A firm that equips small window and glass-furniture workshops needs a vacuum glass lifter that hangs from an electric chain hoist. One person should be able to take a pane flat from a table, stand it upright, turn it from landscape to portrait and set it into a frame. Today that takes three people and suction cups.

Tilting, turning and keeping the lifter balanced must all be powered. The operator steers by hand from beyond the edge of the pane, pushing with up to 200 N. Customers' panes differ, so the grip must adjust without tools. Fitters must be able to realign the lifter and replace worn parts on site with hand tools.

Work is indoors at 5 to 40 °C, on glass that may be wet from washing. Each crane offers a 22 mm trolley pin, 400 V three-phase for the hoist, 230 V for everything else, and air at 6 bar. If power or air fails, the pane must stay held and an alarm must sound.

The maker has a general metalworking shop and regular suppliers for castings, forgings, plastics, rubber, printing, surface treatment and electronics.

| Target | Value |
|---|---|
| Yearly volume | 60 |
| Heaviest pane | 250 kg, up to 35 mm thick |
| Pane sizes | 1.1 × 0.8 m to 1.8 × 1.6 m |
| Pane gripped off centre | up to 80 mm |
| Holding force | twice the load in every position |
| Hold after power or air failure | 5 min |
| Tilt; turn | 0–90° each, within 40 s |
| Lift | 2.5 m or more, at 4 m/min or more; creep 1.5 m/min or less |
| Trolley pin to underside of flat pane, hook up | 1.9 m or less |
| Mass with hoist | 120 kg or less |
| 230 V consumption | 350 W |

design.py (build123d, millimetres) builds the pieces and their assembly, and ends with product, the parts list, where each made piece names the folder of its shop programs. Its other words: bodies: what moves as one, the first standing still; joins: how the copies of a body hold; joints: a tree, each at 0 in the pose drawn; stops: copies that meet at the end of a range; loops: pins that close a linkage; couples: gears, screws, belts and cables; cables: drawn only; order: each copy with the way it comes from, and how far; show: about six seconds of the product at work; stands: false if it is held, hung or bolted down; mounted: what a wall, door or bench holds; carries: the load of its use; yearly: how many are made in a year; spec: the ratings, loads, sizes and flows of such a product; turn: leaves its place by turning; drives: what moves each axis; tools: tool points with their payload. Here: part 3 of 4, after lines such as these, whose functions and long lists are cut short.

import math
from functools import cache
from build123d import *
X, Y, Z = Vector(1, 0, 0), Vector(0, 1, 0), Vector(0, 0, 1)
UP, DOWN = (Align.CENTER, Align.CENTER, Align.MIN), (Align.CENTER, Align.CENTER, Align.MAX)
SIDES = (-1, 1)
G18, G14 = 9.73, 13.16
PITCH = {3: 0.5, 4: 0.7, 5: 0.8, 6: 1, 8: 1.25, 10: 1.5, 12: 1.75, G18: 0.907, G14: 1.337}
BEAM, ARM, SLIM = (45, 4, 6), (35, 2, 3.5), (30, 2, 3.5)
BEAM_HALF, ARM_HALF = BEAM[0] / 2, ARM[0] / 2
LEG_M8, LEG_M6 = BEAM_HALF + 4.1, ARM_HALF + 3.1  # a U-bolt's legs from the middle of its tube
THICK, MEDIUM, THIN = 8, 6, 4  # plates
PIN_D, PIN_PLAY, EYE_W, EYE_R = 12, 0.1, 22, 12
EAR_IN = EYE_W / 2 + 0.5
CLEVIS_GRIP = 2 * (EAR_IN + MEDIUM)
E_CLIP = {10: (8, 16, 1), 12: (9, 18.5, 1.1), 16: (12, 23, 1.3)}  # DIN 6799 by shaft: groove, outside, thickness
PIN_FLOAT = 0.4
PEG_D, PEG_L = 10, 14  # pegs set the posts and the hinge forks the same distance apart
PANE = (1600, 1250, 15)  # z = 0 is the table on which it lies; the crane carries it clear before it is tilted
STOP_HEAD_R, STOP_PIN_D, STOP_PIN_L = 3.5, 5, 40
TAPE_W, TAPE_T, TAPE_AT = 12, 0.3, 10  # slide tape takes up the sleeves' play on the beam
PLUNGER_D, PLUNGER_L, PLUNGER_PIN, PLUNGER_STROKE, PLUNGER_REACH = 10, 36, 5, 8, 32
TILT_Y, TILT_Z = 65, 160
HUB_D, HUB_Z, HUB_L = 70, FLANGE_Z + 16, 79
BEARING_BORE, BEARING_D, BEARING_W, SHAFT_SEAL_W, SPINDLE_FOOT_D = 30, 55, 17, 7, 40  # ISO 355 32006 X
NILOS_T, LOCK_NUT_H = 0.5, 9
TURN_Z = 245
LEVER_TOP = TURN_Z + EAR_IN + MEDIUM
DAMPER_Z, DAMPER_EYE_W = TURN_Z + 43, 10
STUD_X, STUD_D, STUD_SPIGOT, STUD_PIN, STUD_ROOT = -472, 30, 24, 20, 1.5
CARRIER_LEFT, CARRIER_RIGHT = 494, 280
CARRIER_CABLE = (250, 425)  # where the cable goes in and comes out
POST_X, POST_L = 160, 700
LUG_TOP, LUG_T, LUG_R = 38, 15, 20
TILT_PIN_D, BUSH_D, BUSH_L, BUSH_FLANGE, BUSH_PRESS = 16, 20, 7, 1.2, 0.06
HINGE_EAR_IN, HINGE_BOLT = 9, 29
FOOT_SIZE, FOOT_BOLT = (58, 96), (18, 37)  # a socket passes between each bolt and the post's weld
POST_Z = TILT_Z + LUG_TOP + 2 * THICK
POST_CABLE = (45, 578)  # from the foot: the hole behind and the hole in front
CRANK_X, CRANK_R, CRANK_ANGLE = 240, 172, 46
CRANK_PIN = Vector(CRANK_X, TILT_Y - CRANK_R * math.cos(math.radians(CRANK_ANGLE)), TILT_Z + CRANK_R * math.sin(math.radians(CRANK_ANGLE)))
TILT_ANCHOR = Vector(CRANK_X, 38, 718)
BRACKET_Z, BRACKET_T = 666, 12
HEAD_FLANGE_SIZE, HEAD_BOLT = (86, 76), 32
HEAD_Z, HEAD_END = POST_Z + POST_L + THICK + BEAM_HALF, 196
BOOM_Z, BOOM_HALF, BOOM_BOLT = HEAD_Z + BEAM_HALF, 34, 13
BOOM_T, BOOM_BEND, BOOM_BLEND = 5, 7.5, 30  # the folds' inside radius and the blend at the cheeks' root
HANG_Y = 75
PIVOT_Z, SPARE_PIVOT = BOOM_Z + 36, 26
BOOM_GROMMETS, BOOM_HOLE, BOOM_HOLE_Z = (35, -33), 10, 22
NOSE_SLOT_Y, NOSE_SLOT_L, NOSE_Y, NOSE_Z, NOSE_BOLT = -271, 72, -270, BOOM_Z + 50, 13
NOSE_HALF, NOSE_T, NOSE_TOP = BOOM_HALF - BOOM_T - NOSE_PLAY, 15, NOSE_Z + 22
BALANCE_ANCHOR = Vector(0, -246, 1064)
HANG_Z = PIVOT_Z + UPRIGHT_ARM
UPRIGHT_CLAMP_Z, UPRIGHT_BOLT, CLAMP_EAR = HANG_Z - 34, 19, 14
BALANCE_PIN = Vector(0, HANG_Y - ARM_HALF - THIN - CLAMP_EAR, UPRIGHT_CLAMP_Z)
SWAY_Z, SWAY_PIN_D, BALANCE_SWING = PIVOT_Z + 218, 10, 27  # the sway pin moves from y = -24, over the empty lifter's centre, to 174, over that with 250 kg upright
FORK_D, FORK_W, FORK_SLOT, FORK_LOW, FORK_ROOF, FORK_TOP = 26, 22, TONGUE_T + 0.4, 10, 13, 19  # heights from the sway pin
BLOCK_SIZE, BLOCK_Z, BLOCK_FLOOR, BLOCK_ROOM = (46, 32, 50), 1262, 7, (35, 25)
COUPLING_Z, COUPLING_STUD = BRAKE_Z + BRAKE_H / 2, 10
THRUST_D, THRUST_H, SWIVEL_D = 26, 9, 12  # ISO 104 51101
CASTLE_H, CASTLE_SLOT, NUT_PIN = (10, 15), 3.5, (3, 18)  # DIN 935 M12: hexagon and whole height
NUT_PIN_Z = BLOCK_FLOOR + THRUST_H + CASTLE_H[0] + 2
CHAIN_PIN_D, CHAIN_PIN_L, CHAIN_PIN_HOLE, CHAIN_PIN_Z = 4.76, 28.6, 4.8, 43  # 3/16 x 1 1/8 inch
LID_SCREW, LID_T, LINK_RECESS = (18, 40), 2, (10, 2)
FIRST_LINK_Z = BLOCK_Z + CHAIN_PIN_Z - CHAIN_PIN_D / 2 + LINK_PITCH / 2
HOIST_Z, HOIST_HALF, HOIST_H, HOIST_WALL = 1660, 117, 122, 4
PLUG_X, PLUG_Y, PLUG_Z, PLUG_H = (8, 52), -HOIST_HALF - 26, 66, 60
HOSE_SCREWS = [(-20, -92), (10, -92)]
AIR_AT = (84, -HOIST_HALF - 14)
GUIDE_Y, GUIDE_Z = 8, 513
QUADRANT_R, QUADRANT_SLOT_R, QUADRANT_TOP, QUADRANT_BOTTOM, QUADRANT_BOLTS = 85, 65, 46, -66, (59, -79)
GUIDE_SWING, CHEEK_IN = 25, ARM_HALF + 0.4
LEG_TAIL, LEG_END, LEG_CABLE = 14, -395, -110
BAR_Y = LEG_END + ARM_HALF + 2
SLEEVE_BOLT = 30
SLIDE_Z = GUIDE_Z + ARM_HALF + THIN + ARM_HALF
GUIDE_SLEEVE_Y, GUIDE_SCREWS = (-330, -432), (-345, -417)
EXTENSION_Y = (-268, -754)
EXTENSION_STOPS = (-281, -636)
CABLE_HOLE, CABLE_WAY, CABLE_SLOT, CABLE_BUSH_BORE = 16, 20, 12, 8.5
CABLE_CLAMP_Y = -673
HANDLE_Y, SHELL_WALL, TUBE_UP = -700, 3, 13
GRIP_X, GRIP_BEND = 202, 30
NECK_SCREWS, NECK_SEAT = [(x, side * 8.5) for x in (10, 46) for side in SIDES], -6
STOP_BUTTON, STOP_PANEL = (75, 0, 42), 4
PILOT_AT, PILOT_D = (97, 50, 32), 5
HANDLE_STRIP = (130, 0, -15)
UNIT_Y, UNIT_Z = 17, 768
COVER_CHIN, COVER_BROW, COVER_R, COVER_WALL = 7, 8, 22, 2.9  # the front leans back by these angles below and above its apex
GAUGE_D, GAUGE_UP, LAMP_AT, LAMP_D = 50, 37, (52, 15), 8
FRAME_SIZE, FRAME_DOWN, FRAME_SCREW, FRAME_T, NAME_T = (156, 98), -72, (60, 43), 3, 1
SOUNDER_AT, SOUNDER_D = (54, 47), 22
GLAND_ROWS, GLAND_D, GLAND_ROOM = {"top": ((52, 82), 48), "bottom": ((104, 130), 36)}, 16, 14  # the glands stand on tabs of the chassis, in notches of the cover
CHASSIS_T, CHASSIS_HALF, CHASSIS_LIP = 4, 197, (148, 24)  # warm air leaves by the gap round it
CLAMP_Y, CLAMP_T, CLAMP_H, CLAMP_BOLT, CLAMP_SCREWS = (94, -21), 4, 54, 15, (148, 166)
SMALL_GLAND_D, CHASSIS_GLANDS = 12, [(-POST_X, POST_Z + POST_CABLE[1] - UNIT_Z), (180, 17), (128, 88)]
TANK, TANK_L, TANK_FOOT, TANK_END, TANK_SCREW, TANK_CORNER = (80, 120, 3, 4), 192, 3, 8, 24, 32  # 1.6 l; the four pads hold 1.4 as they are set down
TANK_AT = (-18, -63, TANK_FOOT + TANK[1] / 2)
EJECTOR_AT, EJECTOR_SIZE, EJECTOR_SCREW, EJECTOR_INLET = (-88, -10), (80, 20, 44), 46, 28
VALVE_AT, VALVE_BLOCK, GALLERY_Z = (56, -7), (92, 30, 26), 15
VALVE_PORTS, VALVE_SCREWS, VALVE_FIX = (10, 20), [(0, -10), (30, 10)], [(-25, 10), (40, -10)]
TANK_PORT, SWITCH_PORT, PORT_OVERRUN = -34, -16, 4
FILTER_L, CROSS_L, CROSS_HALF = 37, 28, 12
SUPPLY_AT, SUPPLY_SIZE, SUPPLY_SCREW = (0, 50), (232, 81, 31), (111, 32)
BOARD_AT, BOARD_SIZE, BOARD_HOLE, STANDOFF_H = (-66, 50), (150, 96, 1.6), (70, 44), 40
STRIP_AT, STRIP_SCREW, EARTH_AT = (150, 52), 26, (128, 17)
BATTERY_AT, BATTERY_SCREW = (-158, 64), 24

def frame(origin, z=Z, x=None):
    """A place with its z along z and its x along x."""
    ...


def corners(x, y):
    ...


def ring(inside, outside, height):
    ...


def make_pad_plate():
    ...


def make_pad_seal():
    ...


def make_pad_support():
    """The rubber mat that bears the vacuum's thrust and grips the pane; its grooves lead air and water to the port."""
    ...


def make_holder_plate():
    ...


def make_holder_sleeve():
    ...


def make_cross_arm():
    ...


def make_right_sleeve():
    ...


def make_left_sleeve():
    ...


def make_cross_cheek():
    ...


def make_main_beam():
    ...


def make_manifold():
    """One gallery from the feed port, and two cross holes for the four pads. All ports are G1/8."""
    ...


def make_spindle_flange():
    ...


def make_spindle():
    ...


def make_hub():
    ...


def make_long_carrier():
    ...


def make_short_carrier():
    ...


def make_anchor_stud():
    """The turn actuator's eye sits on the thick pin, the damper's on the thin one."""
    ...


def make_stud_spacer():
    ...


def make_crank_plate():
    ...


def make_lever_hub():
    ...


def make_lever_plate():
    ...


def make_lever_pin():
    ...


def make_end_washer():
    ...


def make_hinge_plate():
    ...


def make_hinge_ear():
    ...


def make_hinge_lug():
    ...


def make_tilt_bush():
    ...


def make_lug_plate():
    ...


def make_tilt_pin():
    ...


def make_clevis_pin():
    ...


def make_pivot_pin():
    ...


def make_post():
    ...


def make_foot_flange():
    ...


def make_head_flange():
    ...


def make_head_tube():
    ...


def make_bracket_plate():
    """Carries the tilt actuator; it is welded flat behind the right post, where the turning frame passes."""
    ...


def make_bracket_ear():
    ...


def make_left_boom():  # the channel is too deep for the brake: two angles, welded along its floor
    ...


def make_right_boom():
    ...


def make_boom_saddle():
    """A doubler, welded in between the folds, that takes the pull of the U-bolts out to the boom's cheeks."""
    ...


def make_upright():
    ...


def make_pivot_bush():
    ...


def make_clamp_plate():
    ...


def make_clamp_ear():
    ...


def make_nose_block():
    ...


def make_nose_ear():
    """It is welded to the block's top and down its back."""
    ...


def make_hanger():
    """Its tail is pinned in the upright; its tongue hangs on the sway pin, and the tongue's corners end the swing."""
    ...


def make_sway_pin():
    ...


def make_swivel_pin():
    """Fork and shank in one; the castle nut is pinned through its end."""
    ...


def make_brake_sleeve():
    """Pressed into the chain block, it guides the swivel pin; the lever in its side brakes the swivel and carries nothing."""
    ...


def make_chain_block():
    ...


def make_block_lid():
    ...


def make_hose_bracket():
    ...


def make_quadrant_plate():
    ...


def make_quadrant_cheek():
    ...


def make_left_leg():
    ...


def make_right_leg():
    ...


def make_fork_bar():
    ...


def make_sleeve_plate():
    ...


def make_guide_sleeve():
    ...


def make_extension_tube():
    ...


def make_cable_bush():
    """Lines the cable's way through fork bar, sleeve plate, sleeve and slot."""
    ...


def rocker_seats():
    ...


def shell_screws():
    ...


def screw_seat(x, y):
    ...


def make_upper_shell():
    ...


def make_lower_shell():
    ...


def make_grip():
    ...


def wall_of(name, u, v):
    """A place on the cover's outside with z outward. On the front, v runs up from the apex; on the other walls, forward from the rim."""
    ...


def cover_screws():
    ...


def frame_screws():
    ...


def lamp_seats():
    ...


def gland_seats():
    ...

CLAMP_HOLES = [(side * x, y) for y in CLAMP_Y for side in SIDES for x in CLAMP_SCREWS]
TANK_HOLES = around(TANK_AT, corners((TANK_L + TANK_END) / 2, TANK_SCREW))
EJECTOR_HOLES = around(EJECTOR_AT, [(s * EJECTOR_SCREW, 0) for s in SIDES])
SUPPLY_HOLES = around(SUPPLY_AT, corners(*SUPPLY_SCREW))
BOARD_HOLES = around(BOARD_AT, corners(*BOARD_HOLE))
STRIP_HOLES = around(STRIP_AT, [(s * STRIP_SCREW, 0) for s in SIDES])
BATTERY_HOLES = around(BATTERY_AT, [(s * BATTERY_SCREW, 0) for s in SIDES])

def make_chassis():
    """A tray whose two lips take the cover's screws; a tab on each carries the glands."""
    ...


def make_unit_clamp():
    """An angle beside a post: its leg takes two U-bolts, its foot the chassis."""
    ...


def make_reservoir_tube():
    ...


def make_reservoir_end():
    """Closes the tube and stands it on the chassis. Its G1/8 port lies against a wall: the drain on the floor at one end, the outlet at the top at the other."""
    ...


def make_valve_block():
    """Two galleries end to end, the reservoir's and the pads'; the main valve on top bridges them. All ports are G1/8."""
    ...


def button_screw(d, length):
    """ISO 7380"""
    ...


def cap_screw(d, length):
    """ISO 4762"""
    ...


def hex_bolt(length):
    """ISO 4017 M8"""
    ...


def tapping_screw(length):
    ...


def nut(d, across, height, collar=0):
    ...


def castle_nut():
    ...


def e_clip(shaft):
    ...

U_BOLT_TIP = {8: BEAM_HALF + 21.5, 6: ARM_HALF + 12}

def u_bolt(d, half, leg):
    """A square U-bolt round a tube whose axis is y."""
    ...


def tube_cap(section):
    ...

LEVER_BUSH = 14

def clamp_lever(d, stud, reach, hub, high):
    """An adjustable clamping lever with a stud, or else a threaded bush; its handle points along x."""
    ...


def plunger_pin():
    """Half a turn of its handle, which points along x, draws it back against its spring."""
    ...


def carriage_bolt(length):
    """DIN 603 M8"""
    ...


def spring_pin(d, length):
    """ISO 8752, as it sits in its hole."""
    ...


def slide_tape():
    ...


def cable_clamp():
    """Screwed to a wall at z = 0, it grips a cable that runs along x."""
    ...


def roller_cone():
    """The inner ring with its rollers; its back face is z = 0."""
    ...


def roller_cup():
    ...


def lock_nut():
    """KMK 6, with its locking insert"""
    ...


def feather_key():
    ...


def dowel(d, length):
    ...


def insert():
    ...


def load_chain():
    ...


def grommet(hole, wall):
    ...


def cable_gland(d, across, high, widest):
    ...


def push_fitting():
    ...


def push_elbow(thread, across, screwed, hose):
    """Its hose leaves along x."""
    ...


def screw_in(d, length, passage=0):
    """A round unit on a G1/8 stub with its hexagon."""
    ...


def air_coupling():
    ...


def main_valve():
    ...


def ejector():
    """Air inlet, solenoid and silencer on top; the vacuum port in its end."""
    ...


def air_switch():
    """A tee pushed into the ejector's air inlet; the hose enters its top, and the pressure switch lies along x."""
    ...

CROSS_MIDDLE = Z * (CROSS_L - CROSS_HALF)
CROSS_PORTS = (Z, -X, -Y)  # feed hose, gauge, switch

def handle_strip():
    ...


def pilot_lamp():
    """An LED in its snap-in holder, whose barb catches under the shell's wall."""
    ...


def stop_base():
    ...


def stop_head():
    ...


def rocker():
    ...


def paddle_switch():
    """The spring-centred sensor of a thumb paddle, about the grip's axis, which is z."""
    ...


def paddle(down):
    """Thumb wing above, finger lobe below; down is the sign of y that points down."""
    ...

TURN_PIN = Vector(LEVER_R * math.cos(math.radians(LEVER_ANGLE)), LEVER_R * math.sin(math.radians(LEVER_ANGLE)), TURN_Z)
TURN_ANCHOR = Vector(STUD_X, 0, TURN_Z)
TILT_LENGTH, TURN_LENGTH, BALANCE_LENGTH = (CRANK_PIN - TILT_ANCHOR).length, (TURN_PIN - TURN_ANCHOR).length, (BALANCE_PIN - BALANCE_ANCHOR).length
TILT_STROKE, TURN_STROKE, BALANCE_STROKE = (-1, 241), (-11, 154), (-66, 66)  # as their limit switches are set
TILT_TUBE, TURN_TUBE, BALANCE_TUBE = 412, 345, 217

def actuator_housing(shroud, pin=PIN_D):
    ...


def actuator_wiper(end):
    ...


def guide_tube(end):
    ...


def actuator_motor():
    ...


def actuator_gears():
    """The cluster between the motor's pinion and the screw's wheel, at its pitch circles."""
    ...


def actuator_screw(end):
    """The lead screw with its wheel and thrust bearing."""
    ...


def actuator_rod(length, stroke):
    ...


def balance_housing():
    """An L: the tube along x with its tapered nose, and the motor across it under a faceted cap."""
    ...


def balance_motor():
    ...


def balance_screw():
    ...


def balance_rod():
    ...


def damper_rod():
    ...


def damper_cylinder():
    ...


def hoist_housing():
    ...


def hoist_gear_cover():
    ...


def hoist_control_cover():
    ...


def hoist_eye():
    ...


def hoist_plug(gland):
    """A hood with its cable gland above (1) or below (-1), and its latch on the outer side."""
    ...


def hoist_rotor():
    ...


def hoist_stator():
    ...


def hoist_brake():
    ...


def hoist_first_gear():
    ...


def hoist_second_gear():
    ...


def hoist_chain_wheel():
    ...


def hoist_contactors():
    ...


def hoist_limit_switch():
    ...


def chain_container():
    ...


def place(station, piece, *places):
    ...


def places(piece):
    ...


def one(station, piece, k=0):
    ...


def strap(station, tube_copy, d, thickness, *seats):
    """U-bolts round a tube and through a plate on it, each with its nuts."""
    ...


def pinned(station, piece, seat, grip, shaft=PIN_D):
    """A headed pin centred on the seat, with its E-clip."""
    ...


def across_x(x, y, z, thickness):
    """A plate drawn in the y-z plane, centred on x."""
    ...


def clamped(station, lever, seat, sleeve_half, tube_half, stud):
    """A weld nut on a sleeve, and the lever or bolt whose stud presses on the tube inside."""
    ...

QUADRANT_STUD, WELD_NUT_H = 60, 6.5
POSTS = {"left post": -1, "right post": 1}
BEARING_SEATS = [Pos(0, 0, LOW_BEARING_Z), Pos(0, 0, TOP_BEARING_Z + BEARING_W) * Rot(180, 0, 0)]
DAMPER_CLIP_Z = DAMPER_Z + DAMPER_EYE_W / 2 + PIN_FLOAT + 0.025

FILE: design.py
place("lever", "E-clip 12", *[Pos(TURN_PIN.X, TURN_PIN.Y, z) for z in (LEVER_TOP - CLEVIS_GRIP - PIN_FLOAT - E_CLIP[PIN_D][2] - 0.025, DAMPER_CLIP_Z)])

place("carrier", "Hub", Pos(0, 0, HUB_Z))
place("carrier", "Long carrier", frame((0, 0, TILT_Z), -X, -Y))
place("carrier", "Short carrier", frame((0, 0, TILT_Z), X, Y))
place("carrier", "Anchor stud", Pos(STUD_X, 0, TILT_Z + BEAM_HALF))
place("carrier", "Crank plate", *[across_x(CRANK_X + i * (EAR_IN + MEDIUM / 2), 0, TILT_Z, MEDIUM) for i in SIDES])
place("carrier", "Bearing cup", *BEARING_SEATS)
place("carrier", "Shaft seal", Pos(0, 0, HUB_Z))
place("carrier", "Cap 45", frame((-CARRIER_LEFT, 0, TILT_Z), -X, -Y), frame((CARRIER_RIGHT, 0, TILT_Z), X, Y))
place("carrier", "Stud spacer", Pos(STUD_X, 0, TURN_Z + EYE_W / 2))
place("carrier", "E-clip 12", Pos(STUD_X, 0, DAMPER_CLIP_Z))
place("carrier", "Tube grommet", frame((-CARRIER_CABLE[0], BEAM_HALF, TILT_Z), Y), Pos(-CARRIER_CABLE[1], 0, TILT_Z + BEAM_HALF))
pinned("crank", "Clevis pin", frame(CRANK_PIN, X, Z), CLEVIS_GRIP)

for station, i in POSTS.items():
    x, fork = i * POST_X, station.replace("post", "fork")
    place(fork, "Hinge plate", frame((x, BEAM_HALF, TILT_Z), Y, X))
    place(fork, "Locating peg", frame((x, BEAM_HALF + THICK, TILT_Z), -Y))
    place(fork, "Hinge ear", *[across_x(x + j * (HINGE_EAR_IN + MEDIUM / 2), TILT_Y, TILT_Z, MEDIUM) for j in SIDES])
    strap(fork, "Long carrier-1" if i < 0 else "Short carrier-1", 8, THICK, *[frame((x + j * HINGE_BOLT, 0, TILT_Z), Y, Z) for j in SIDES])
    pinned(fork, "Tilt pin", frame((x, TILT_Y, TILT_Z), i * X, Y), 2 * (HINGE_EAR_IN + MEDIUM), TILT_PIN_D)
    place(station, "Hinge lug", across_x(x, TILT_Y, TILT_Z, LUG_T))
    place(station, "Lug plate", Pos(x, TILT_Y, TILT_Z + LUG_TOP))
    place(station, "Tilt bush", *[frame((x + j * LUG_T / 2, TILT_Y, TILT_Z), j * X) for j in SIDES])
    place(station, "Foot flange", Pos(x, TILT_Y, POST_Z - THICK))
    place(station, "Bolt M8x16", *[Pos(x + u, TILT_Y + v, POST_Z) for u, v in corners(*FOOT_BOLT)])
    place(station, "Post", Pos(x, TILT_Y, POST_Z))
    place(station, "Head flange", Pos(x, TILT_Y, POST_Z + POST_L))
    place(station, "Locating peg", Pos(x, TILT_Y, POST_Z + POST_L))
    place(station, "Tube grommet", *[frame((x, TILT_Y + j * BEAM_HALF, POST_Z + z), j * Y) for j, z in zip((1, -1), POST_CABLE)])
    strap("head", "Head tube-1", 8, THICK, *[frame((x + j * HEAD_BOLT, TILT_Y, HEAD_Z), -Z, Y) for j in SIDES])
    quadrant = station.replace("post", "quadrant")
    place(quadrant, "Quadrant plate", frame((x, TILT_Y - BEAM_HALF, GUIDE_Z), -Y, X))
    place(quadrant, "Quadrant cheek", *[across_x(x + j * (CHEEK_IN + MEDIUM / 2), GUIDE_Y, GUIDE_Z, MEDIUM) for j in SIDES])
    strap(quadrant, one(station, "Post"), 8, MEDIUM, *[frame((x, TILT_Y, GUIDE_Z + z), -Y, X) for z in QUADRANT_BOLTS])
    outside, inside = x + i * (CHEEK_IN + MEDIUM), x - i * (CHEEK_IN + MEDIUM)
    place(quadrant, "Screw M8x60", frame((outside, GUIDE_Y, GUIDE_Z), i * X))
    place(quadrant, "Lock nut M8", frame((inside, GUIDE_Y, GUIDE_Z), -i * X))
    place("guide clamps", "Washer M8", frame((inside, GUIDE_Y - QUADRANT_SLOT_R, GUIDE_Z), -i * X))
    place("guide clamps", "Quadrant lever", frame((inside - i * 1.6, GUIDE_Y - QUADRANT_SLOT_R, GUIDE_Z), -i * X, Vector(0, i, -0.3)))
    place("guide clamps", "Carriage bolt", frame((outside, GUIDE_Y - QUADRANT_SLOT_R, GUIDE_Z), i * X, Y))
    for z in CLAMP_Y:
        place("unit clamps", "Unit clamp", Pos(x, TILT_Y, UNIT_Z + z) * Rot(0, 90 + 90 * i, 0))
        strap("unit clamps", one(station, "Post"), 8, CLAMP_T, *[frame((x, TILT_Y, UNIT_Z + z + j * CLAMP_BOLT), i * X, Y) for j in SIDES])

place("head", "Head tube", frame((0, TILT_Y, HEAD_Z), X, Y))
place("head", "Cap 45", *[frame((i * HEAD_END, TILT_Y, HEAD_Z), i * X, i * Y) for i in SIDES])
place("tilt bracket", "Bracket plate", frame((POST_X, TILT_Y + BEAM_HALF + BRACKET_T, BRACKET_Z), -Y, X))
place("tilt bracket", "Bracket ear", *[across_x(CRANK_X + i * (EAR_IN + MEDIUM / 2), TILT_ANCHOR.Y, TILT_ANCHOR.Z, MEDIUM) for i in SIDES])
pinned("tilt bracket", "Clevis pin", frame(TILT_ANCHOR, X, -Z), CLEVIS_GRIP)

place("boom", "Left boom", Pos(0, 0, BOOM_Z))
place("boom", "Right boom", Pos(0, 0, BOOM_Z))
place("boom", "Boom saddle", Pos(0, TILT_Y, BOOM_Z + BOOM_T))
strap("boom", "Head tube-1", 8, BOOM_T + THICK, *[frame((i * BOOM_BOLT, TILT_Y, HEAD_Z), Z, Y) for i in SIDES])
place("boom", "Boom grommet", *[frame((BOOM_HALF - BOOM_T, y, BOOM_Z + BOOM_HOLE_Z), -X) for y in BOOM_GROMMETS])
pinned("boom", "Pivot pin", frame((0, HANG_Y, PIVOT_Z), -X, Y), 2 * BOOM_HALF)
place("nose", "Nose block", frame((0, NOSE_Y + NOSE_T / 2, NOSE_Z), -Y, X))
place("nose", "Nose ear", *[across_x(i * (EAR_IN + MEDIUM / 2), BALANCE_ANCHOR.Y, BALANCE_ANCHOR.Z, MEDIUM) for i in SIDES])
place("nose", "Screw M8x16", *[frame((i * BOOM_HALF, NOSE_Y, NOSE_Z + j * NOSE_BOLT), i * X) for i, j in corners(1, 1)],
      *[frame((i * BOOM_BOLT, NOSE_Y, BOOM_Z), -Z) for i in SIDES])
pinned("nose", "Clevis pin", frame(BALANCE_ANCHOR, -X, -Z), CLEVIS_GRIP)
place("upright", "Upright", Pos(0, HANG_Y, PIVOT_Z))
place("upright", "Pivot bush", *[frame((i * ARM_HALF, HANG_Y, PIVOT_Z), i * X) for i in SIDES])
place("upright", "Hanger", Pos(0, HANG_Y, HANG_Z))
pinned("upright", "Clevis pin", frame((0, HANG_Y, HANG_Z), -X, -Z), CLEVIS_GRIP)
place("upright clamp", "Clamp plate", frame((0, HANG_Y - ARM_HALF, UPRIGHT_CLAMP_Z), -Y, X))
place("upright clamp", "Clamp ear", *[across_x(i * (EAR_IN + MEDIUM / 2), BALANCE_PIN.Y, BALANCE_PIN.Z, MEDIUM) for i in SIDES])
strap("upright clamp", "Upright-1", 6, THIN, *[frame((0, HANG_Y, UPRIGHT_CLAMP_Z + i * UPRIGHT_BOLT), -Y, X) for i in SIDES])
pinned("upright clamp", "Clevis pin", frame(BALANCE_PIN, -X, Y), CLEVIS_GRIP)

BLOCK = Pos(0, HANG_Y, BLOCK_Z)
place("swivel", "Swivel pin", BLOCK)
place("swivel", "Thrust ring", BLOCK * Pos(0, 0, BLOCK_FLOOR + 3))
place("swivel", "Swivel nut", BLOCK * Pos(0, 0, BLOCK_FLOOR + THRUST_H))
place("swivel", "Nut pin", BLOCK * frame((0, NUT_PIN[1] / 2, NUT_PIN_Z), -Y))
pinned("swivel", "Sway pin", frame((0, HANG_Y, SWAY_Z), -X, Y), FORK_W, SWAY_PIN_D)
place("block", "Chain block", BLOCK)
place("block", "Brake sleeve", BLOCK)
place("block", "Coupling lever", frame((0, HANG_Y - SWIVEL_D / 2 - COUPLING_STUD, COUPLING_Z), -Y, -Z))
place("block", "Thrust seat", BLOCK * Pos(0, 0, BLOCK_FLOOR))
place("block", "Chain pin", BLOCK * frame((0, -BLOCK_SIZE[1] / 2 + 0.2, CHAIN_PIN_Z), Y))
place("block", "Block lid", BLOCK * frame((0, -BLOCK_SIZE[1] / 2, 0), -Y, X))
place("block", "Screw M4x8", *[BLOCK * frame((i * LID_SCREW[0], -BLOCK_SIZE[1] / 2 - LID_T, LID_SCREW[1]), -Y) for i in SIDES])
place("block", "Load chain", Pos(0, HANG_Y, FIRST_LINK_Z))

HOIST = Pos(0, HANG_Y, HOIST_Z)
for piece in ("Hoist housing", "Hoist gear cover", "Hoist control cover", "Hoist eye", "Hoist stator", "Hoist brake", "Hoist contactors", "Hoist limit switch", "Chain container"):
    place("hoist", piece, HOIST)
for station, piece in (("hoist rotor", "Hoist rotor"), ("first gear", "Hoist first gear"), ("second gear", "Hoist second gear"), ("chain wheel", "Hoist chain wheel")):
    place(station, piece, HOIST)
place("hoist", "Mains plug", HOIST * Pos(PLUG_X[0], PLUG_Y, PLUG_Z))
place("hoist", "Control plug", HOIST * Pos(PLUG_X[1], PLUG_Y, PLUG_Z))
place("air inlet", "Hose bracket", HOIST * Pos(0, 0, -CLAMP_T))
place("air inlet", "Screw M6x12", *[HOIST * frame((x, y, -CLAMP_T), -Z) for x, y in HOSE_SCREWS])
place("air inlet", "Air coupling", HOIST * Pos(*AIR_AT, 0))
place("air inlet", "Coupling nut", HOIST * frame((*AIR_AT, -CLAMP_T), -Z))

TILT_ACTUATOR = frame(TILT_ANCHOR, -X, CRANK_PIN - TILT_ANCHOR)
TURN_ACTUATOR = frame(TURN_ANCHOR, Z, TURN_PIN - TURN_ANCHOR)
BALANCE_ACTUATOR = frame(BALANCE_ANCHOR, X, BALANCE_PIN - BALANCE_ANCHOR)
for name, seat, parts in (("Tilt", TILT_ACTUATOR, ("housing", "tube", "wiper", "motor", "gears", "screw")), ("Turn", TURN_ACTUATOR, ("housing", "tube", "wiper", "motor", "gears", "screw")),
                          ("Balance", BALANCE_ACTUATOR, ("housing", "motor", "screw"))):
    for part_name in parts:
        place(f"{name.lower()} actuator", f"{name} actuator {part_name}", seat)
    place(f"{name.lower()} rod", f"{name} actuator rod", seat)
place("damper rod", "Damper rod", Pos(0, 0, DAMPER_Z - TURN_Z) * TURN_ACTUATOR)
place("damper cylinder", "Damper cylinder", Pos(0, 0, DAMPER_Z - TURN_Z) * TURN_ACTUATOR)

place("fork", "Left leg", frame((-POST_X, GUIDE_Y, GUIDE_Z), -Y, X))
place("fork", "Right leg", frame((POST_X, GUIDE_Y, GUIDE_Z), -Y, X))
place("fork", "Fork bar", frame((0, BAR_Y, GUIDE_Z), X, Y))
place("fork", "Cap 35", *[frame((i * POST_X, LEG_END, GUIDE_Z), -Y, X) for i in SIDES])
place("fork", "Leg grommet", frame((POST_X, LEG_CABLE, GUIDE_Z - ARM_HALF), -Z))
place("guide sleeve", "Sleeve plate", Pos(0, BAR_Y, GUIDE_Z + ARM_HALF))
place("guide sleeve", "Cable bush", Pos(0, BAR_Y, GUIDE_Z + ARM_HALF))
place("guide sleeve", "Guide sleeve", frame((0, BAR_Y, SLIDE_Z), -Y, X))
strap("guide sleeve", "Fork bar-1", 6, THIN, *[frame((i * SLEEVE_BOLT, BAR_Y, GUIDE_Z), Z, Y) for i in SIDES])
clamped("guide sleeve", "Sleeve lever", frame((0, GUIDE_SCREWS[0], SLIDE_Z), X, Vector(0, 0.9, 0.8)), ARM_HALF, SLIM[0] / 2, 14)
clamped("guide sleeve", "Sleeve lever", frame((0, GUIDE_SCREWS[1], SLIDE_Z), Z, X), ARM_HALF, SLIM[0] / 2, 14)
place("extension", "Extension tube", frame((0, 0, SLIDE_Z), -Y, X))
place("extension", "Cap 30", frame((0, EXTENSION_Y[0], SLIDE_Z), Y, X))
place("extension", "Stop pin", frame((-STOP_PIN_L / 2, EXTENSION_STOPS[0], SLIDE_Z), X))
place("extension", "Stop stud", frame((SLIM[0] / 2, EXTENSION_STOPS[1], SLIDE_Z), X))
place("extension", "Cable clamp", frame((SLIM[1] - SLIM[0] / 2, CABLE_CLAMP_Y, SLIDE_Z), X, Y))
place("extension", "Screw M4x8", frame((-SLIM[0] / 2, CABLE_CLAMP_Y, SLIDE_Z), -X))

HANDLE = frame((0, HANDLE_Y, SLIDE_Z - TUBE_UP), Z, -Y)
place("handle", "Upper shell", HANDLE)
place("handle", "Lower shell", HANDLE)
place("handle", "Grip", HANDLE, HANDLE * Rot(180, 0, 0))
place("handle", "Insert M4", *[HANDLE * frame((x, y, TUBE_UP + SLIM[0] / 2), -Z) for x, y in NECK_SCREWS])
place("handle", "Screw M4x40", *[HANDLE * frame((x, y, NECK_SEAT), -Z) for x, y in NECK_SCREWS])
place("handle", "Tapping screw 19", *[HANDLE * frame((x, y, screw_seat(x, y)), -Z) for x, y in shell_screws()])
place("handle", "Stop button", HANDLE * Pos(*STOP_BUTTON))
place("handle", "Stop head", HANDLE * Pos(*STOP_BUTTON))
place("handle", "Button nut", HANDLE * Pos(*STOP_BUTTON) * frame((0, 0, -STOP_PANEL), -Z))
place("handle", "Rocker", *[HANDLE * seat for seat in rocker_seats()])
place("handle", "Pilot lamp", HANDLE * Pos(*PILOT_AT))
place("handle", "Handle strip", HANDLE * Pos(*HANDLE_STRIP))
place("handle", "Tapping screw 9", *[HANDLE * Pos(*HANDLE_STRIP) * Pos(i * 19, 0, 2) for i in SIDES])
PADDLES = {"Left": HANDLE * frame((GRIP_X, 0, 0), -Y, X), "Right": HANDLE * frame((GRIP_X, 0, 0), Y, X)}
for hand, seat in PADDLES.items():
    place("handle", f"{hand} paddle switch", seat)
    place(f"{hand.lower()} paddle", f"{hand} paddle", seat)

UNIT = frame((0, UNIT_Y, UNIT_Z), -Y, X)
DECK = UNIT * Pos(0, 0, CHASSIS_T)
VALVES = DECK * Pos(*VALVE_AT, 0)
TANK_MIDDLE = DECK * Pos(*TANK_AT)
BACK_GLANDS = [DECK * Pos(x, y, 0) for x, y in CHASSIS_GLANDS]
place("chassis", "Chassis", UNIT)
place("chassis", "Screw M4x8", *[DECK * Pos(x, y, 0) for x, y in CLAMP_HOLES])
place("chassis", "Small gland", *BACK_GLANDS)
place("reservoir", "Reservoir tube", TANK_MIDDLE * frame((0, 0, 0), X, Y))
place("reservoir", "Reservoir end", *[DECK * frame((TANK_AT[0] + i * TANK_L / 2, TANK_AT[1], 0), i * X, i * Y) for i in SIDES])
place("reservoir", "Screw M4x12", *[UNIT * frame((x, y, 0), -Z) for x, y in TANK_HOLES])
TANK_DRAIN, TANK_ELBOW = (TANK_MIDDLE * frame((i * (TANK_L / 2 + TANK_END), i * TANK_CORNER, 0), i * X, Z) for i in SIDES)
place("reservoir", "Drain plug", TANK_DRAIN)
place("reservoir", "Push elbow", TANK_ELBOW)
EJECTOR = DECK * Pos(*EJECTOR_AT, 0)
place("ejector", "Ejector", EJECTOR)
AIR_SWITCH = EJECTOR * Pos(EJECTOR_INLET, 0, EJECTOR_SIZE[2] + 6)
place("ejector", "Air switch", AIR_SWITCH)
place("ejector", "Screw M4x6", *[DECK * Pos(x, y, 2) for x, y in EJECTOR_HOLES])
block_l, _, block_h = VALVE_BLOCK
CHECK_VALVE, FILTER = (VALVES * frame((i * block_l / 2, 0, GALLERY_Z), i * X, -Y) for i in SIDES)
TANK_TAP, TANK_SWITCH = (VALVES * Pos(x, 0, block_h) for x in (TANK_PORT, SWITCH_PORT))
CROSS = FILTER * Pos(0, 0, FILTER_L)  # switch and gauge read the pads' side of the filter
FEED_TAP, GAUGE_TAP, PAD_SWITCH = (CROSS * frame(CROSS_MIDDLE + port * CROSS_HALF, port, out) for port, out in zip(CROSS_PORTS, (X, -Y, X)))
place("valves", "Valve block", VALVES)
place("valves", "Screw M4x30", *[VALVES * Pos(x, y, block_h) for x, y in VALVE_FIX])
place("valves", "Main valve", VALVES * Pos(0, 0, block_h))
place("valves", "Screw M3x25", *[VALVES * Pos(x, y, block_h + 20) for x, y in VALVE_SCREWS])
place("valves", "Check valve", CHECK_VALVE)
place("valves", "Vacuum filter", FILTER)
place("valves", "Reservoir switch", TANK_SWITCH)
place("valves", "Push fitting", TANK_TAP)
place("valves", "Cross piece", CROSS)
place("valves", "Vacuum switch", PAD_SWITCH)
place("valves", "Push elbow", GAUGE_TAP)
place("valves", "Feed elbow", FEED_TAP)
BOARD = DECK * Pos(*BOARD_AT, STANDOFF_H)
place("supply", "Power supply", DECK * Pos(*SUPPLY_AT, 0))
place("supply", "Terminal strip", DECK * Pos(*STRIP_AT, 0))
place("supply", "Backup battery", DECK * Pos(*BATTERY_AT, 0))
place("supply", "Screw M4x6", *[DECK * Pos(x, y, 2) for x, y in SUPPLY_HOLES + STRIP_HOLES + BATTERY_HOLES])
place("earth", "Tooth washer", DECK * Pos(*EARTH_AT, 0))
place("earth", "Earth tag", DECK * Pos(*EARTH_AT, 0.5))
place("earth", "Screw M4x6", DECK * Pos(*EARTH_AT, 1.3))
place("board", "Standoff", *[DECK * Pos(x, y, 0) for x, y in BOARD_HOLES])
place("board", "Control board", BOARD)
place("board", "Screw M3x6", *[BOARD * Pos(x, y, BOARD_SIZE[2]) for x, y in corners(*BOARD_HOLE)])

GAUGE, SOUNDER = UNIT * wall_of("brow", 0, GAUGE_UP), UNIT * wall_of("left", *SOUNDER_AT)
LAMPS, GLANDS = [UNIT * seat for seat in lamp_seats()], [UNIT * seat for seat in gland_seats()]
place("cover", "Cover", UNIT)
place("cover", "Screw M4x8", *[UNIT * seat for seat in cover_screws()])
for piece in ("Gauge", "Gauge dial", "Gauge pointer"):
    place("cover", piece, GAUGE)
place("cover", "Green lamp", LAMPS[0])
place("cover", "Red lamp", LAMPS[1])
place("cover", "Sounder", SOUNDER)
place("chassis", "Cable gland", *GLANDS)
place("name plate", "Name plate", UNIT * wall_of("chin", 0, FRAME_DOWN))
place("name plate", "Name frame", UNIT * wall_of("chin", 0, FRAME_DOWN) * Pos(0, 0, NAME_T))
place("name plate", "Screw M4x12", *[UNIT * seat * Pos(0, 0, NAME_T + FRAME_T) for seat in frame_screws()])
place("name plate", "Nut M4", *[UNIT * seat * frame((0, 0, -COVER_WALL), -Z) for seat in frame_screws()])


def glass_pane():
    with BuildPart() as part:
        Box(*PANE, align=UP)
    return part.part


# ---------------------------------------------------------------- what the pieces are

S235, S355, ALUMINIUM, ALLOY = "mild steel S235", "structural steel S355", "aluminium 6061-T6", "alloy steel 42CrMo4"
RED, ZINC, BLACK, DARK, ORANGE = "#e0100e paint", "zinc steel", "black plastic", "#3a3a3c paint", "#f08a1c plastic"

MADE = {
    (S235, ZINC): ["Holder plate", "Holder sleeve", "Cross cheek", "Left sleeve", "Right sleeve", "Spindle flange", "Stud spacer", "End washer", "Hinge plate", "Hinge ear", "Hinge lug", "Lug plate",
                   "Crank plate", "Clamp plate", "Clamp ear", "Nose block", "Nose ear", "Block lid", "Brake sleeve", "Hose bracket", "Quadrant plate", "Quadrant cheek",
                   "Sleeve plate", "Guide sleeve", "Unit clamp"],
    (S355, ZINC): ["Cross arm", "Main beam", "Hub", "Long carrier", "Short carrier", "Upright", "Left leg", "Right leg", "Fork bar", "Extension tube"],
    (S235, RED): ["Foot flange", "Head flange", "Lever plate", "Bracket ear", "Chassis"],
    (S355, RED): ["Post", "Head tube", "Lever hub", "Bracket plate"],
    (S355, "#b5100f paint"): ["Left boom", "Right boom", "Boom saddle"],
    (ALLOY, ZINC): ["Tilt pin", "Clevis pin", "Pivot pin", "Lever pin", "Sway pin", "Anchor stud", "Spindle", "Hanger", "Swivel pin", "Chain block"],
    (ALUMINIUM, RED): ["Pad plate"],
    (ALUMINIUM, "aluminium"): ["Manifold", "Valve block", "Reservoir tube", "Reservoir end"],
    ("acetal (POM)", BLACK): ["Cable bush"],
    ("aluminium 5052-H32", "aluminium"): ["Name plate"],
    ("aluminium 5052-H32", "black paint"): ["Name frame"],
    ("phosphor bronze", "phosphor bronze"): ["Pivot bush", "Tilt bush"],
    ("rubber EPDM", "#b4b4b4 rubber"): ["Pad seal", "Pad support"],
    ("ABS V0", "#ee100e plastic"): ["Cover"],
    ("PA12", "#39393b plastic"): ["Upper shell", "Lower shell"],
    ("PA12", "#2a2a2b plastic"): ["Grip"],
    ("FR4", "green"): ["Control board"],
}
STANDARD = {
    **{f"Screw M{size}": f"ISO7380 M{size}" for size in ("3x6", "4x6", "4x8", "4x12", "6x12", "8x16", "8x60", "10x20")},
    **{f"Screw M{size}": f"ISO4762 M{size}" for size in ("3x25", "4x5", "4x30", "4x40", "5x70")},
    **{f"Nut M{d}": f"ISO4032 M{d}" for d in (4, 6, 8)},
    "Bolt M8x16": "ISO4017 M8x16", "Lock nut M8": "ISO7040 M8", "Thin nut M8": "ISO4035 M8", "Washer M8": "ISO7089 M8",
    "E-clip 10": "DIN6799 8", "E-clip 12": "DIN6799 9", "E-clip 16": "DIN6799 12",
    "Insert M4": "INSERT M4x6", "Tapping screw 19": "TAPPING 3.5x19", "Tapping screw 9": "TAPPING 3.5x9.5",
}


def thread(male, d, z0, z1, pitch=None, at=(0, 0)):
    return {"male": male, "d": d, "pitch": pitch or PITCH[d], "from": [*at, z0], "to": [*at, z1]}


def unit(name, material, finish, grams, *threads):
    return {"bought": name, "material": material, "finish": finish, "grams": grams, **({"threads": list(threads)} if threads else {})}


HOIST_NAME = "electric chain hoist 500 kg: brake motor 400 V 450 W with three-stage gearbox and slip clutch, 4.8 and 1.2 m/min"
GUARDS = "adjustable limit switches, soft start and overload cut-out"
ACTUATORS = {"Tilt": "linear actuator 24 V 144 W, 4500 N at 10 mm/s, stroke 250, self-locking lead screw, absolute position sensor, " + GUARDS,
             "Turn": "linear actuator 24 V 120 W, 6000 N at 6.2 mm/s, stroke 175, self-locking lead screw, absolute position sensor, " + GUARDS,
             "Balance": "linear actuator 24 V 60 W, 3000 N at 4 mm/s, stroke 135, worm and self-locking lead screw, " + GUARDS}
PLUNGER_NAME = "spring-loaded cam-action indexing plunger M10, hardened 5 mm pin, stroke 8"
STUB = thread(True, G18, 0, -6)
BOUGHT = {
    "Glass pane": {"bought": "float glass pane 1600 x 1250 x 15", "material": "glass", "finish": "clear", "prop": True},
    **{f"U-bolt M{d}": unit(f"square U-bolt clamp M{d} for {2 * half:.0f} tube, 8.8", "steel", ZINC, grams, *[thread(True, d, U_BOLT_TIP[d], half - 4, at=(s * leg, 0)) for s in SIDES])
       for d, half, leg, grams in ((8, BEAM_HALF, LEG_M8, 68), (6, ARM_HALF, LEG_M6, 29))},
    "Weld nut": unit("DIN 929 M8 weld nut", S235, ZINC, 5, thread(False, 8, 0, WELD_NUT_H)),
    "Lock nut": unit("KMK 6 shaft nut M30x1.5 with integral locking device", "steel", "steel", 60, thread(False, BEARING_BORE, 0, LOCK_NUT_H, 1.5)),
    "Swivel nut": unit("DIN 935 M12 castle nut, class 10", "steel", ZINC, 19, thread(False, SWIVEL_D, 0, CASTLE_H[1])),
    "Nut pin": unit("ISO 8752 3x18 spring pin", "spring steel", ZINC, 0.6),
    "Play screw": unit("hexagon thrust screw M8x16 with acetal tip", "steel", ZINC, 11, thread(True, 8, 0, -16)),
    "Slide tape": unit(f"self-adhesive polyamide slide tape {TAPE_W} x {TAPE_T}", "PA6", "white plastic", 0.5),
    "Coupling nut": unit("thin nut M14x1", "brass", "nickel", 6, thread(False, 14, 0, 5, 1)),
    "Key": unit("DIN 6885 A 8x7x45 key", "steel", "steel", 19),
    "Chain pin": unit("ASME B18.8.2 hardened dowel pin 3/16 x 1 1/8", "steel", "steel", 4),
    "Locating peg": unit("ISO 2338 10x14 dowel pin, unhardened", S235, ZINC, 9),
    "Stop pin": unit("ISO 8752 5x40 spring pin", "spring steel", ZINC, 4),
    "Stop stud": unit("ISO 13918 UT 5x6 weld pin", S235, ZINC, 1),
    "Tooth washer": unit("DIN 6798 A 4.3 serrated washer", "spring steel", ZINC, 0.2),
    "Plunger nut": unit("DIN 929 M10 weld nut", S235, ZINC, 10, thread(False, PLUNGER_D, 0, 8)),
    "Plunger body": unit(PLUNGER_NAME, "steel", ZINC, 16, thread(True, PLUNGER_D, 22, 0)),
    "Plunger pin": unit(PLUNGER_NAME, "steel", "chrome", 18),
    "Quadrant lever": unit("adjustable clamping lever with M8 bush", "zinc", "black paint", 100, thread(False, 8, 0, LEVER_BUSH)),
    "Carriage bolt": unit("DIN 603 M8x60 carriage bolt, 8.8", "steel", ZINC, 30, thread(True, 8, 22 - QUADRANT_STUD, -QUADRANT_STUD)),
    "Sleeve lever": unit("adjustable clamping lever M8x14", "zinc", DARK, 85, thread(True, 8, 0, -14)),
    "Coupling lever": unit("adjustable clamping lever M6x10 with brass tip", "zinc", "black paint", 32, thread(True, 6, 0, -COUPLING_STUD)),
    **{f"Cap {side}": unit(f"ribbed tube cap {side} x {side}", "LDPE", BLACK, grams) for side, grams in ((45, 9), (35, 6), (30, 4))},
    **{piece: unit(f"rubber grommet for a {hole} hole in {wall} mm", "rubber", "black rubber", 2)
       for piece, hole, wall in (("Tube grommet", 16, 4), ("Leg grommet", 16, 2), ("Boom grommet", BOOM_HOLE, BOOM_T))},
    "Cable clamp": unit("screw-mount strain relief M4 for a 6 mm cable", "PA6", BLACK, 2, thread(False, 4, 0, 8)),
    "Bearing cone": unit("tapered roller bearing 32006 X", "steel", "steel", 115),
    "Bearing cup": unit("tapered roller bearing 32006 X", "steel", "steel", 55),
    "Sealing ring": unit("Nilos sealing ring 32006 XAV", "steel", ZINC, 6),
    "Shaft seal": unit("radial shaft seal 40x55x7 NBR", "rubber NBR", "black rubber", 12),
    "Thrust ring": unit("thrust ball bearing 51101", "steel", "steel", 14),
    "Thrust seat": unit("thrust ball bearing 51101", "steel", "steel", 8),
    "Load chain": unit("load chain 4x12 EN 818-7", "steel", ZINC, 122),
    "Hoist housing": unit(HOIST_NAME, "aluminium", DARK, 3900, *[thread(False, 6, 0, 12, at=spot) for spot in HOSE_SCREWS]),
    **{piece: unit(HOIST_NAME, material, finish, grams) for piece, material, finish, grams in (
        ("Hoist gear cover", "aluminium", DARK, 900), ("Hoist control cover", "aluminium", DARK, 900), ("Hoist eye", "steel", "#2a2a2c paint", 520), ("Hoist stator", "steel", "copper", 3200),
        ("Hoist rotor", "steel", "steel", 1650), ("Hoist brake", "steel", "blackened steel", 1200), ("Hoist first gear", "steel", "steel", 340), ("Hoist second gear", "steel", "steel", 370),
        ("Hoist chain wheel", "steel", "steel", 1200), ("Hoist contactors", "PA6", "grey plastic", 650), ("Hoist limit switch", "PA6", "yellow plastic", 180),
        ("Chain container", "HDPE", "#303032 plastic", 1350), ("Mains plug", "aluminium", "#eeeeee paint", 190), ("Control plug", "aluminium", "#eeeeee paint", 190))},
    **{f"{name} actuator {piece}": unit(ACTUATORS[name], material, finish, grams) for name, piece, material, finish, grams in (
        ("Tilt", "housing", "aluminium", "#1e1e1f paint", 1250), ("Tilt", "tube", "aluminium", "#1e1e1f paint", 620), ("Tilt", "wiper", "TPU", BLACK, 8), ("Tilt", "motor", "steel", "steel", 1100),
        ("Tilt", "gears", "steel", "steel", 110), ("Tilt", "screw", "steel", "steel", 520), ("Tilt", "rod", "stainless steel", "chrome", 800),
        ("Turn", "housing", "aluminium", "#1e1e1f paint", 1270), ("Turn", "tube", "aluminium", "#e2e0ea paint", 480), ("Turn", "wiper", "TPU", BLACK, 8), ("Turn", "motor", "steel", "steel", 1100),
        ("Turn", "gears", "steel", "steel", 110), ("Turn", "screw", "steel", "steel", 460), ("Turn", "rod", "stainless steel", "chrome", 640),
        ("Balance", "housing", "PA6-GF30", "#3c3c3e plastic", 620), ("Balance", "motor", "steel", "steel", 380), ("Balance", "screw", "steel", "steel", 150), ("Balance", "rod", "stainless steel", "chrome", 250))},
    "Damper rod": unit("hydraulic damper 8/22, stroke 170", "steel", "chrome", 130),
    "Damper cylinder": unit("hydraulic damper 8/22, stroke 170", "steel", "#1e1e1f paint", 380),
    "Pad elbow": unit("push-in elbow G1/4 with sealing ring, for 6 mm hose", "brass", "nickel", 30, thread(True, G14, 0, -8)),
    "Push elbow": unit("push-in elbow G1/8 with sealing ring, for 6 mm hose", "brass", "nickel", 20, STUB),
    "Feed elbow": unit("push-in elbow G1/8 with sealing ring, for 8 mm hose", "brass", "nickel", 20, STUB),
    "Push fitting": unit("push-in fitting R1/8 with sealant, for 6 mm hose", "brass", "#2f86d6 plastic", 9, STUB),
    "Air coupling": unit("bulkhead air coupling M14x1, 8 to 6 mm hose", "brass", "nickel", 30, thread(True, 14, 0, -10, 1)),
    "Drain plug": unit("drain plug G1/8", "brass", "brass", 10, STUB),
    "Check valve": unit("non-return valve G1/8", "brass", "nickel", 25, STUB),
    "Vacuum filter": unit("vacuum filter G1/8, 40 micron, with water trap", "PC", "#cfd8dc plastic", 45, STUB, thread(False, G18, FILTER_L, FILTER_L - 7)),
    "Cross piece": unit("cross piece G1/8, one male and three female ports", "aluminium", "aluminium", 35, STUB,
                        *[{**thread(False, G18, 0, 7), "from": list(CROSS_MIDDLE + port * CROSS_HALF), "to": list(CROSS_MIDDLE + port * (CROSS_HALF - 7))} for port in CROSS_PORTS]),
    "Vacuum switch": unit("vacuum switch G1/8, gold contacts, set to -0.6 bar", "brass", "#2b5fa8 plastic", 45, STUB),
    "Reservoir switch": unit("vacuum switch G1/8, gold contacts, closes at -0.8 and opens at -0.7 bar", "brass", "#2b5fa8 plastic", 45, STUB),
    "Main valve": unit("3/2 bistable solenoid valve, flange mounted, 24 V 5 W", "aluminium", BLACK, 170),
    "Ejector": unit("compact vacuum ejector for 6 bar, 70 l/min, -0.85 bar, with silencer and normally open air valve 24 V 2 W", "aluminium", "aluminium", 210),
    "Air switch": unit("push-in tee for 6 mm hose with pressure switch, set to 4 bar", "brass", "nickel", 45),
    "Power supply": unit("enclosed power supply 230 V to 24 V 500 W", "aluminium", "aluminium", 900),
    "Terminal strip": unit("shrouded double-deck terminal strip, 12 ways, with 4 A mains fuse", "PA6 V0", "grey plastic", 70),
    "Handle strip": unit("plug-in terminal strip, 12 ways", "PA6 V0", "green plastic", 12),
    "Backup battery": unit("NiMH battery 8.4 V 200 mAh in its holder", "ABS", BLACK, 60),
    "Earth tag": unit("ring terminal M4", "copper", "tin", 0.4),
    "Standoff": unit("hexagon spacer M3x40, male and female", "brass", "nickel", 8, thread(True, 3, 0, -5), thread(False, 3, STANDOFF_H, STANDOFF_H - 7)),
    "Cable gland": unit("cable gland M16x1.5", "PA6", BLACK, 9, thread(True, GLAND_D, 0, -9, 1.5)),
    "Small gland": unit("cable gland M12x1.5", "PA6", BLACK, 5, thread(True, SMALL_GLAND_D, 0, -9, 1.5)),
    "Gauge": unit("panel vacuum gauge 50 mm, -1 to 0 bar", "ABS", "#303030 plastic", 70),
    "Gauge dial": unit("panel vacuum gauge 50 mm, -1 to 0 bar", "aluminium", "white paint", 8),
    "Gauge pointer": unit("panel vacuum gauge 50 mm, -1 to 0 bar", "aluminium", "black paint", 0.1),
    "Green lamp": unit("panel LED 8 mm, green, 24 V", "PC", "#7d9a3c plastic", 3),
    "Red lamp": unit("panel LED 8 mm, red, 24 V", "PC", "#a03028 plastic", 3),
    "Pilot lamp": unit("snap-in panel LED 5 mm, red, 24 V", "PC", "#c02020 plastic", 1),
    "Sounder": unit("panel sounder 22 mm, 6 to 28 V", "ABS", "#4a4a4c plastic", 14),
    "Stop button": unit("emergency stop button 22 mm, two break contacts", "PA6", "#f2e21a plastic", 25, thread(True, 22, 0, -12, 1.5)),
    "Button nut": unit("ring nut M22x1.5", "PA6", BLACK, 1.5, thread(False, 22, 0, 5, 1.5)),
    "Stop head": unit("emergency stop button 22 mm, two break contacts", "PA6", "#d01418 plastic", 6),
    "Rocker": unit("snap-in rocker switch, two poles, momentary on-off-on", "PA6", ORANGE, 8),
    **{f"{hand} paddle{part}": unit(f"{hand.lower()}-hand thumb paddle switch, spring-centred", "PA6", finish, grams)
       for hand in PADDLES for part, finish, grams in ((" switch", BLACK, 25), ("", ORANGE, 40))},
}
PIECES = {
    **{piece: {"folder": piece.lower().replace(" ", "_"), "material": material, "finish": finish} for (material, finish), group in MADE.items() for piece in group},
    **{piece: {"bought": name, "finish": "brass" if "INSERT" in name else ZINC} for piece, name in STANDARD.items()},
    **BOUGHT,
}


def placed(piece, shape):
    return [spot * shape for spot in places(piece)]


if __name__ == "__main__":
    assembly = Compound(children=[
        *placed("Glass pane", glass_pane()),  # Glass pane
        *placed("Pad plate", make_pad_plate()),  # Pad plate
        *placed("Pad seal", make_pad_seal()),  # Pad seal
        *placed("Pad support", make_pad_support()),  # Pad support
        *placed("Pad elbow", push_elbow(G14, 17, 8, 6)),  # Pad elbow
        *placed("Holder plate", make_holder_plate()),  # Holder plate
        *placed("Screw M6x12", button_screw(6, 12)),  # Screw M6x12
        *placed("Holder sleeve", make_holder_sleeve()),  # Holder sleeve
        *placed("Plunger nut", nut(PLUNGER_D, 17, 8)),  # Plunger nut
        *placed("Plunger body", ring(PLUNGER_PIN + 0.1, PLUNGER_D, PLUNGER_L)),  # Plunger body
        *placed("Plunger pin", plunger_pin()),  # Plunger pin
        *placed("Left sleeve", make_left_sleeve()),  # Left sleeve
        *placed("Cross arm", make_cross_arm()),  # Cross arm
        *placed("Cross cheek", make_cross_cheek()),  # Cross cheek
        *placed("Weld nut", nut(8, 14, WELD_NUT_H)),  # Weld nut
        *placed("Play screw", hex_bolt(16)),  # Play screw
        *placed("Thin nut M8", nut(8, 13, 4)),  # Thin nut M8
        *placed("Slide tape", slide_tape()),  # Slide tape
        *placed("Stop pin", spring_pin(STOP_PIN_D, STOP_PIN_L)),  # Stop pin
        *placed("Cap 35", tube_cap(ARM)),  # Cap 35
        *placed("Right sleeve", make_right_sleeve()),  # Right sleeve
        *placed("Main beam", make_main_beam()),  # Main beam
        *placed("Cap 45", tube_cap(BEAM)),  # Cap 45
        *placed("Screw M4x5", cap_screw(4, 5)),  # Screw M4x5
        *placed("Manifold", make_manifold()),  # Manifold
        *placed("Screw M5x70", cap_screw(5, 70)),  # Screw M5x70
        *placed("Push fitting", push_fitting()),  # Push fitting
        *placed("Feed elbow", push_elbow(G18, 13, 6, 8)),  # Feed elbow
        *placed("Spindle flange", make_spindle_flange()),  # Spindle flange
        *placed("Spindle", make_spindle()),  # Spindle
        *placed("U-bolt M8", u_bolt(8, BEAM_HALF, LEG_M8)),  # U-bolt M8
        *placed("Nut M8", nut(8, 13, 6.8)),  # Nut M8
        *placed("Bearing cone", roller_cone()),  # Bearing cone
        *placed("Sealing ring", ring(BEARING_BORE, BEARING_D - 1, NILOS_T)),  # Sealing ring
        *placed("Lock nut", lock_nut()),  # Lock nut
        *placed("Key", feather_key()),  # Key
        *placed("Lever hub", make_lever_hub()),  # Lever hub
        *placed("Lever plate", make_lever_plate()),  # Lever plate
        *placed("End washer", make_end_washer()),  # End washer
        *placed("Screw M10x20", button_screw(10, 20)),  # Screw M10x20
        *placed("Lever pin", make_lever_pin()),  # Lever pin
        *placed("E-clip 12", e_clip(12)),  # E-clip 12
        *placed("Hub", make_hub()),  # Hub
        *placed("Long carrier", make_long_carrier()),  # Long carrier
        *placed("Short carrier", make_short_carrier()),  # Short carrier
        *placed("Anchor stud", make_anchor_stud()),  # Anchor stud
        *placed("Crank plate", make_crank_plate()),  # Crank plate
        *placed("Bearing cup", roller_cup()),  # Bearing cup
        *placed("Shaft seal", ring(SPINDLE_FOOT_D, BEARING_D, SHAFT_SEAL_W - 0.5)),  # Shaft seal
        *placed("Stud spacer", make_stud_spacer()),  # Stud spacer
        *placed("Tube grommet", grommet(CABLE_HOLE, BEAM[1])),  # Tube grommet
        *placed("Clevis pin", make_clevis_pin()),  # Clevis pin
        *placed("Hinge plate", make_hinge_plate()),  # Hinge plate
        *placed("Locating peg", dowel(PEG_D, PEG_L)),  # Locating peg
        *placed("Hinge ear", make_hinge_ear()),  # Hinge ear
        *placed("Tilt pin", make_tilt_pin()),  # Tilt pin
        *placed("E-clip 16", e_clip(16)),  # E-clip 16
        *placed("Hinge lug", make_hinge_lug()),  # Hinge lug
        *placed("Lug plate", make_lug_plate()),  # Lug plate
        *placed("Tilt bush", make_tilt_bush()),  # Tilt bush
        *placed("Foot flange", make_foot_flange()),  # Foot flange
        *placed("Bolt M8x16", hex_bolt(16)),  # Bolt M8x16
        *placed("Post", make_post()),  # Post
        *placed("Head flange", make_head_flange()),  # Head flange
        *placed("Quadrant plate", make_quadrant_plate()),  # Quadrant plate
        *placed("Quadrant cheek", make_quadrant_cheek()),  # Quadrant cheek
        *placed("Screw M8x60", button_screw(8, 60)),  # Screw M8x60
        *placed("Lock nut M8", nut(8, 13, 6.8, 2.4)),  # Lock nut M8
        *placed("Washer M8", ring(8.4, 16, 1.6)),  # Washer M8
        *placed("Quadrant lever", clamp_lever(8, 0, 92, 19, 26)),  # Quadrant lever
        *placed("Carriage bolt", carriage_bolt(QUADRANT_STUD)),  # Carriage bolt
        *placed("Unit clamp", make_unit_clamp()),  # Unit clamp
        *placed("Head tube", make_head_tube()),  # Head tube
        *placed("Bracket plate", make_bracket_plate()),  # Bracket plate
        *placed("Bracket ear", make_bracket_ear()),  # Bracket ear
        *placed("Left boom", make_left_boom()),  # Left boom
        *placed("Right boom", make_right_boom()),  # Right boom
        *placed("Boom saddle", make_boom_saddle()),  # Boom saddle
        *placed("Boom grommet", grommet(BOOM_HOLE, BOOM_T)),  # Boom grommet
        *placed("Pivot pin", make_pivot_pin()),  # Pivot pin
        *placed("Nose block", make_nose_block()),  # Nose block
        *placed("Nose ear", make_nose_ear()),  # Nose ear
        *placed("Screw M8x16", button_screw(8, 16)),  # Screw M8x16
        *placed("Upright", make_upright()),  # Upright
        *placed("Pivot bush", make_pivot_bush()),  # Pivot bush
        *placed("Clamp plate", make_clamp_plate()),  # Clamp plate
        *placed("Clamp ear", make_clamp_ear()),  # Clamp ear
        *placed("U-bolt M6", u_bolt(6, ARM_HALF, LEG_M6)),  # U-bolt M6
        *placed("Nut M6", nut(6, 10, 5.2)),  # Nut M6
        *placed("Hanger", make_hanger()),  # Hanger
        *placed("Sway pin", make_sway_pin()),  # Sway pin
        *placed("E-clip 10", e_clip(10)),  # E-clip 10
        *placed("Swivel pin", make_swivel_pin()),  # Swivel pin
        *placed("Thrust ring", ring(SWIVEL_D, THRUST_D, THRUST_H - 3)),  # Thrust ring
        *placed("Swivel nut", castle_nut()),  # Swivel nut
        *placed("Nut pin", spring_pin(*NUT_PIN)),  # Nut pin
        *placed("Chain block", make_chain_block()),  # Chain block
        *placed("Brake sleeve", make_brake_sleeve()),  # Brake sleeve
        *placed("Coupling lever", clamp_lever(6, COUPLING_STUD, 30, 13, 27)),  # Coupling lever
        *placed("Thrust seat", ring(SWIVEL_D + 1, THRUST_D, 3)),  # Thrust seat
        *placed("Chain pin", dowel(CHAIN_PIN_D, CHAIN_PIN_L)),  # Chain pin
        *placed("Block lid", make_block_lid()),  # Block lid
        *placed("Screw M4x8", button_screw(4, 8)),  # Screw M4x8
        *placed("Load chain", load_chain()),  # Load chain
        *placed("Hoist housing", hoist_housing()),  # Hoist housing
        *placed("Hoist gear cover", hoist_gear_cover()),  # Hoist gear cover
        *placed("Hoist control cover", hoist_control_cover()),  # Hoist control cover
        *placed("Hoist eye", hoist_eye()),  # Hoist eye
        *placed("Hoist stator", hoist_stator()),  # Hoist stator
        *placed("Hoist brake", hoist_brake()),  # Hoist brake
        *placed("Hoist contactors", hoist_contactors()),  # Hoist contactors
        *placed("Hoist limit switch", hoist_limit_switch()),  # Hoist limit switch
        *placed("Chain container", chain_container()),  # Chain container
        *placed("Hoist rotor", hoist_rotor()),  # Hoist rotor
        *placed("Hoist first gear", hoist_first_gear()),  # Hoist first gear
        *placed("Hoist second gear", hoist_second_gear()),  # Hoist second gear
        *placed("Hoist chain wheel", hoist_chain_wheel()),  # Hoist chain wheel
        *placed("Mains plug", hoist_plug(1)),  # Mains plug
        *placed("Control plug", hoist_plug(-1)),  # Control plug
        *placed("Hose bracket", make_hose_bracket()),  # Hose bracket
        *placed("Air coupling", air_coupling()),  # Air coupling
        *placed("Coupling nut", nut(14, 19, 5)),  # Coupling nut
        *placed("Tilt actuator housing", actuator_housing(220)),  # Tilt actuator housing
        *placed("Tilt actuator tube", guide_tube(TILT_TUBE)),  # Tilt actuator tube
        *placed("Tilt actuator wiper", actuator_wiper(TILT_TUBE - 4)),  # Tilt actuator wiper
        *placed("Tilt actuator motor", actuator_motor()),  # Tilt actuator motor
        *placed("Tilt actuator gears", actuator_gears()),  # Tilt actuator gears
        *placed("Tilt actuator screw", actuator_screw(TILT_TUBE)),  # Tilt actuator screw
        *placed("Tilt actuator rod", actuator_rod(TILT_LENGTH, TILT_STROKE)),  # Tilt actuator rod
        *placed("Turn actuator housing", actuator_housing(238, STUD_PIN)),  # Turn actuator housing
        *placed("Turn actuator tube", guide_tube(TURN_TUBE)),  # Turn actuator tube
        *placed("Turn actuator wiper", actuator_wiper(TURN_TUBE - 4)),  # Turn actuator wiper
        *placed("Turn actuator motor", actuator_motor()),  # Turn actuator motor
        *placed("Turn actuator gears", actuator_gears()),  # Turn actuator gears
        *placed("Turn actuator screw", actuator_screw(TURN_TUBE)),  # Turn actuator screw
        *placed("Turn actuator rod", actuator_rod(TURN_LENGTH, TURN_STROKE)),  # Turn actuator rod
        *placed("Balance actuator housing", balance_housing()),  # Balance actuator housing
        *placed("Balance actuator motor", balance_motor()),  # Balance actuator motor
        *placed("Balance actuator screw", balance_screw()),  # Balance actuator screw
        *placed("Balance actuator rod", balance_rod()),  # Balance actuator rod
        *placed("Damper rod", damper_rod()),  # Damper rod
        *placed("Damper cylinder", damper_cylinder()),  # Damper cylinder
        *placed("Left leg", make_left_leg()),  # Left leg
        *placed("Right leg", make_right_leg()),  # Right leg
        *placed("Fork bar", make_fork_bar()),  # Fork bar
        *placed("Leg grommet", grommet(CABLE_HOLE, ARM[1])),  # Leg grommet
        *placed("Sleeve plate", make_sleeve_plate()),  # Sleeve plate
        *placed("Cable bush", make_cable_bush()),  # Cable bush
        *placed("Guide sleeve", make_guide_sleeve()),  # Guide sleeve
        *placed("Sleeve lever", clamp_lever(8, 14, 72, 18, 26)),  # Sleeve lever
        *placed("Extension tube", make_extension_tube()),  # Extension tube
        *placed("Cap 30", tube_cap(SLIM)),  # Cap 30
        *placed("Stop stud", dowel(STOP_PIN_D, 6)),  # Stop stud
        *placed("Cable clamp", cable_clamp()),  # Cable clamp
        *placed("Upper shell", make_upper_shell()),  # Upper shell
        *placed("Lower shell", make_lower_shell()),  # Lower shell
        *placed("Grip", make_grip()),  # Grip
        *placed("Insert M4", insert()),  # Insert M4
        *placed("Screw M4x40", cap_screw(4, 40)),  # Screw M4x40
        *placed("Tapping screw 19", tapping_screw(19)),  # Tapping screw 19
        *placed("Stop button", stop_base()),  # Stop button
        *placed("Stop head", stop_head()),  # Stop head
        *placed("Button nut", nut(22, 27, 5)),  # Button nut
        *placed("Rocker", rocker()),  # Rocker
        *placed("Pilot lamp", pilot_lamp()),  # Pilot lamp
        *placed("Handle strip", handle_strip()),  # Handle strip
        *placed("Tapping screw 9", tapping_screw(9.5)),  # Tapping screw 9
        *placed("Left paddle switch", paddle_switch()),  # Left paddle switch
        *placed("Left paddle", paddle(-1)),  # Left paddle
        *placed("Right paddle switch", paddle_switch()),  # Right paddle switch
        *placed("Right paddle", paddle(1)),  # Right paddle
        *placed("Chassis", make_chassis()),  # Chassis
        *placed("Small gland", cable_gland(SMALL_GLAND_D, 15, 22, 6.5)),  # Small gland
        *placed("Reservoir tube", make_reservoir_tube()),  # Reservoir tube
        *placed("Reservoir end", make_reservoir_end()),  # Reservoir end
        *placed("Drain plug", screw_in(14, 6)),  # Drain plug
        *placed("Push elbow", push_elbow(G18, 13, 6, 6)),  # Push elbow
        *placed("Ejector", ejector()),  # Ejector
        *placed("Air switch", air_switch()),  # Air switch
        *placed("Valve block", make_valve_block()),  # Valve block
        *placed("Screw M4x30", cap_screw(4, 30)),  # Screw M4x30
        *placed("Main valve", main_valve()),  # Main valve
        *placed("Screw M3x25", cap_screw(3, 25)),  # Screw M3x25
        *placed("Check valve", screw_in(14, 26, 6.2)),  # Check valve
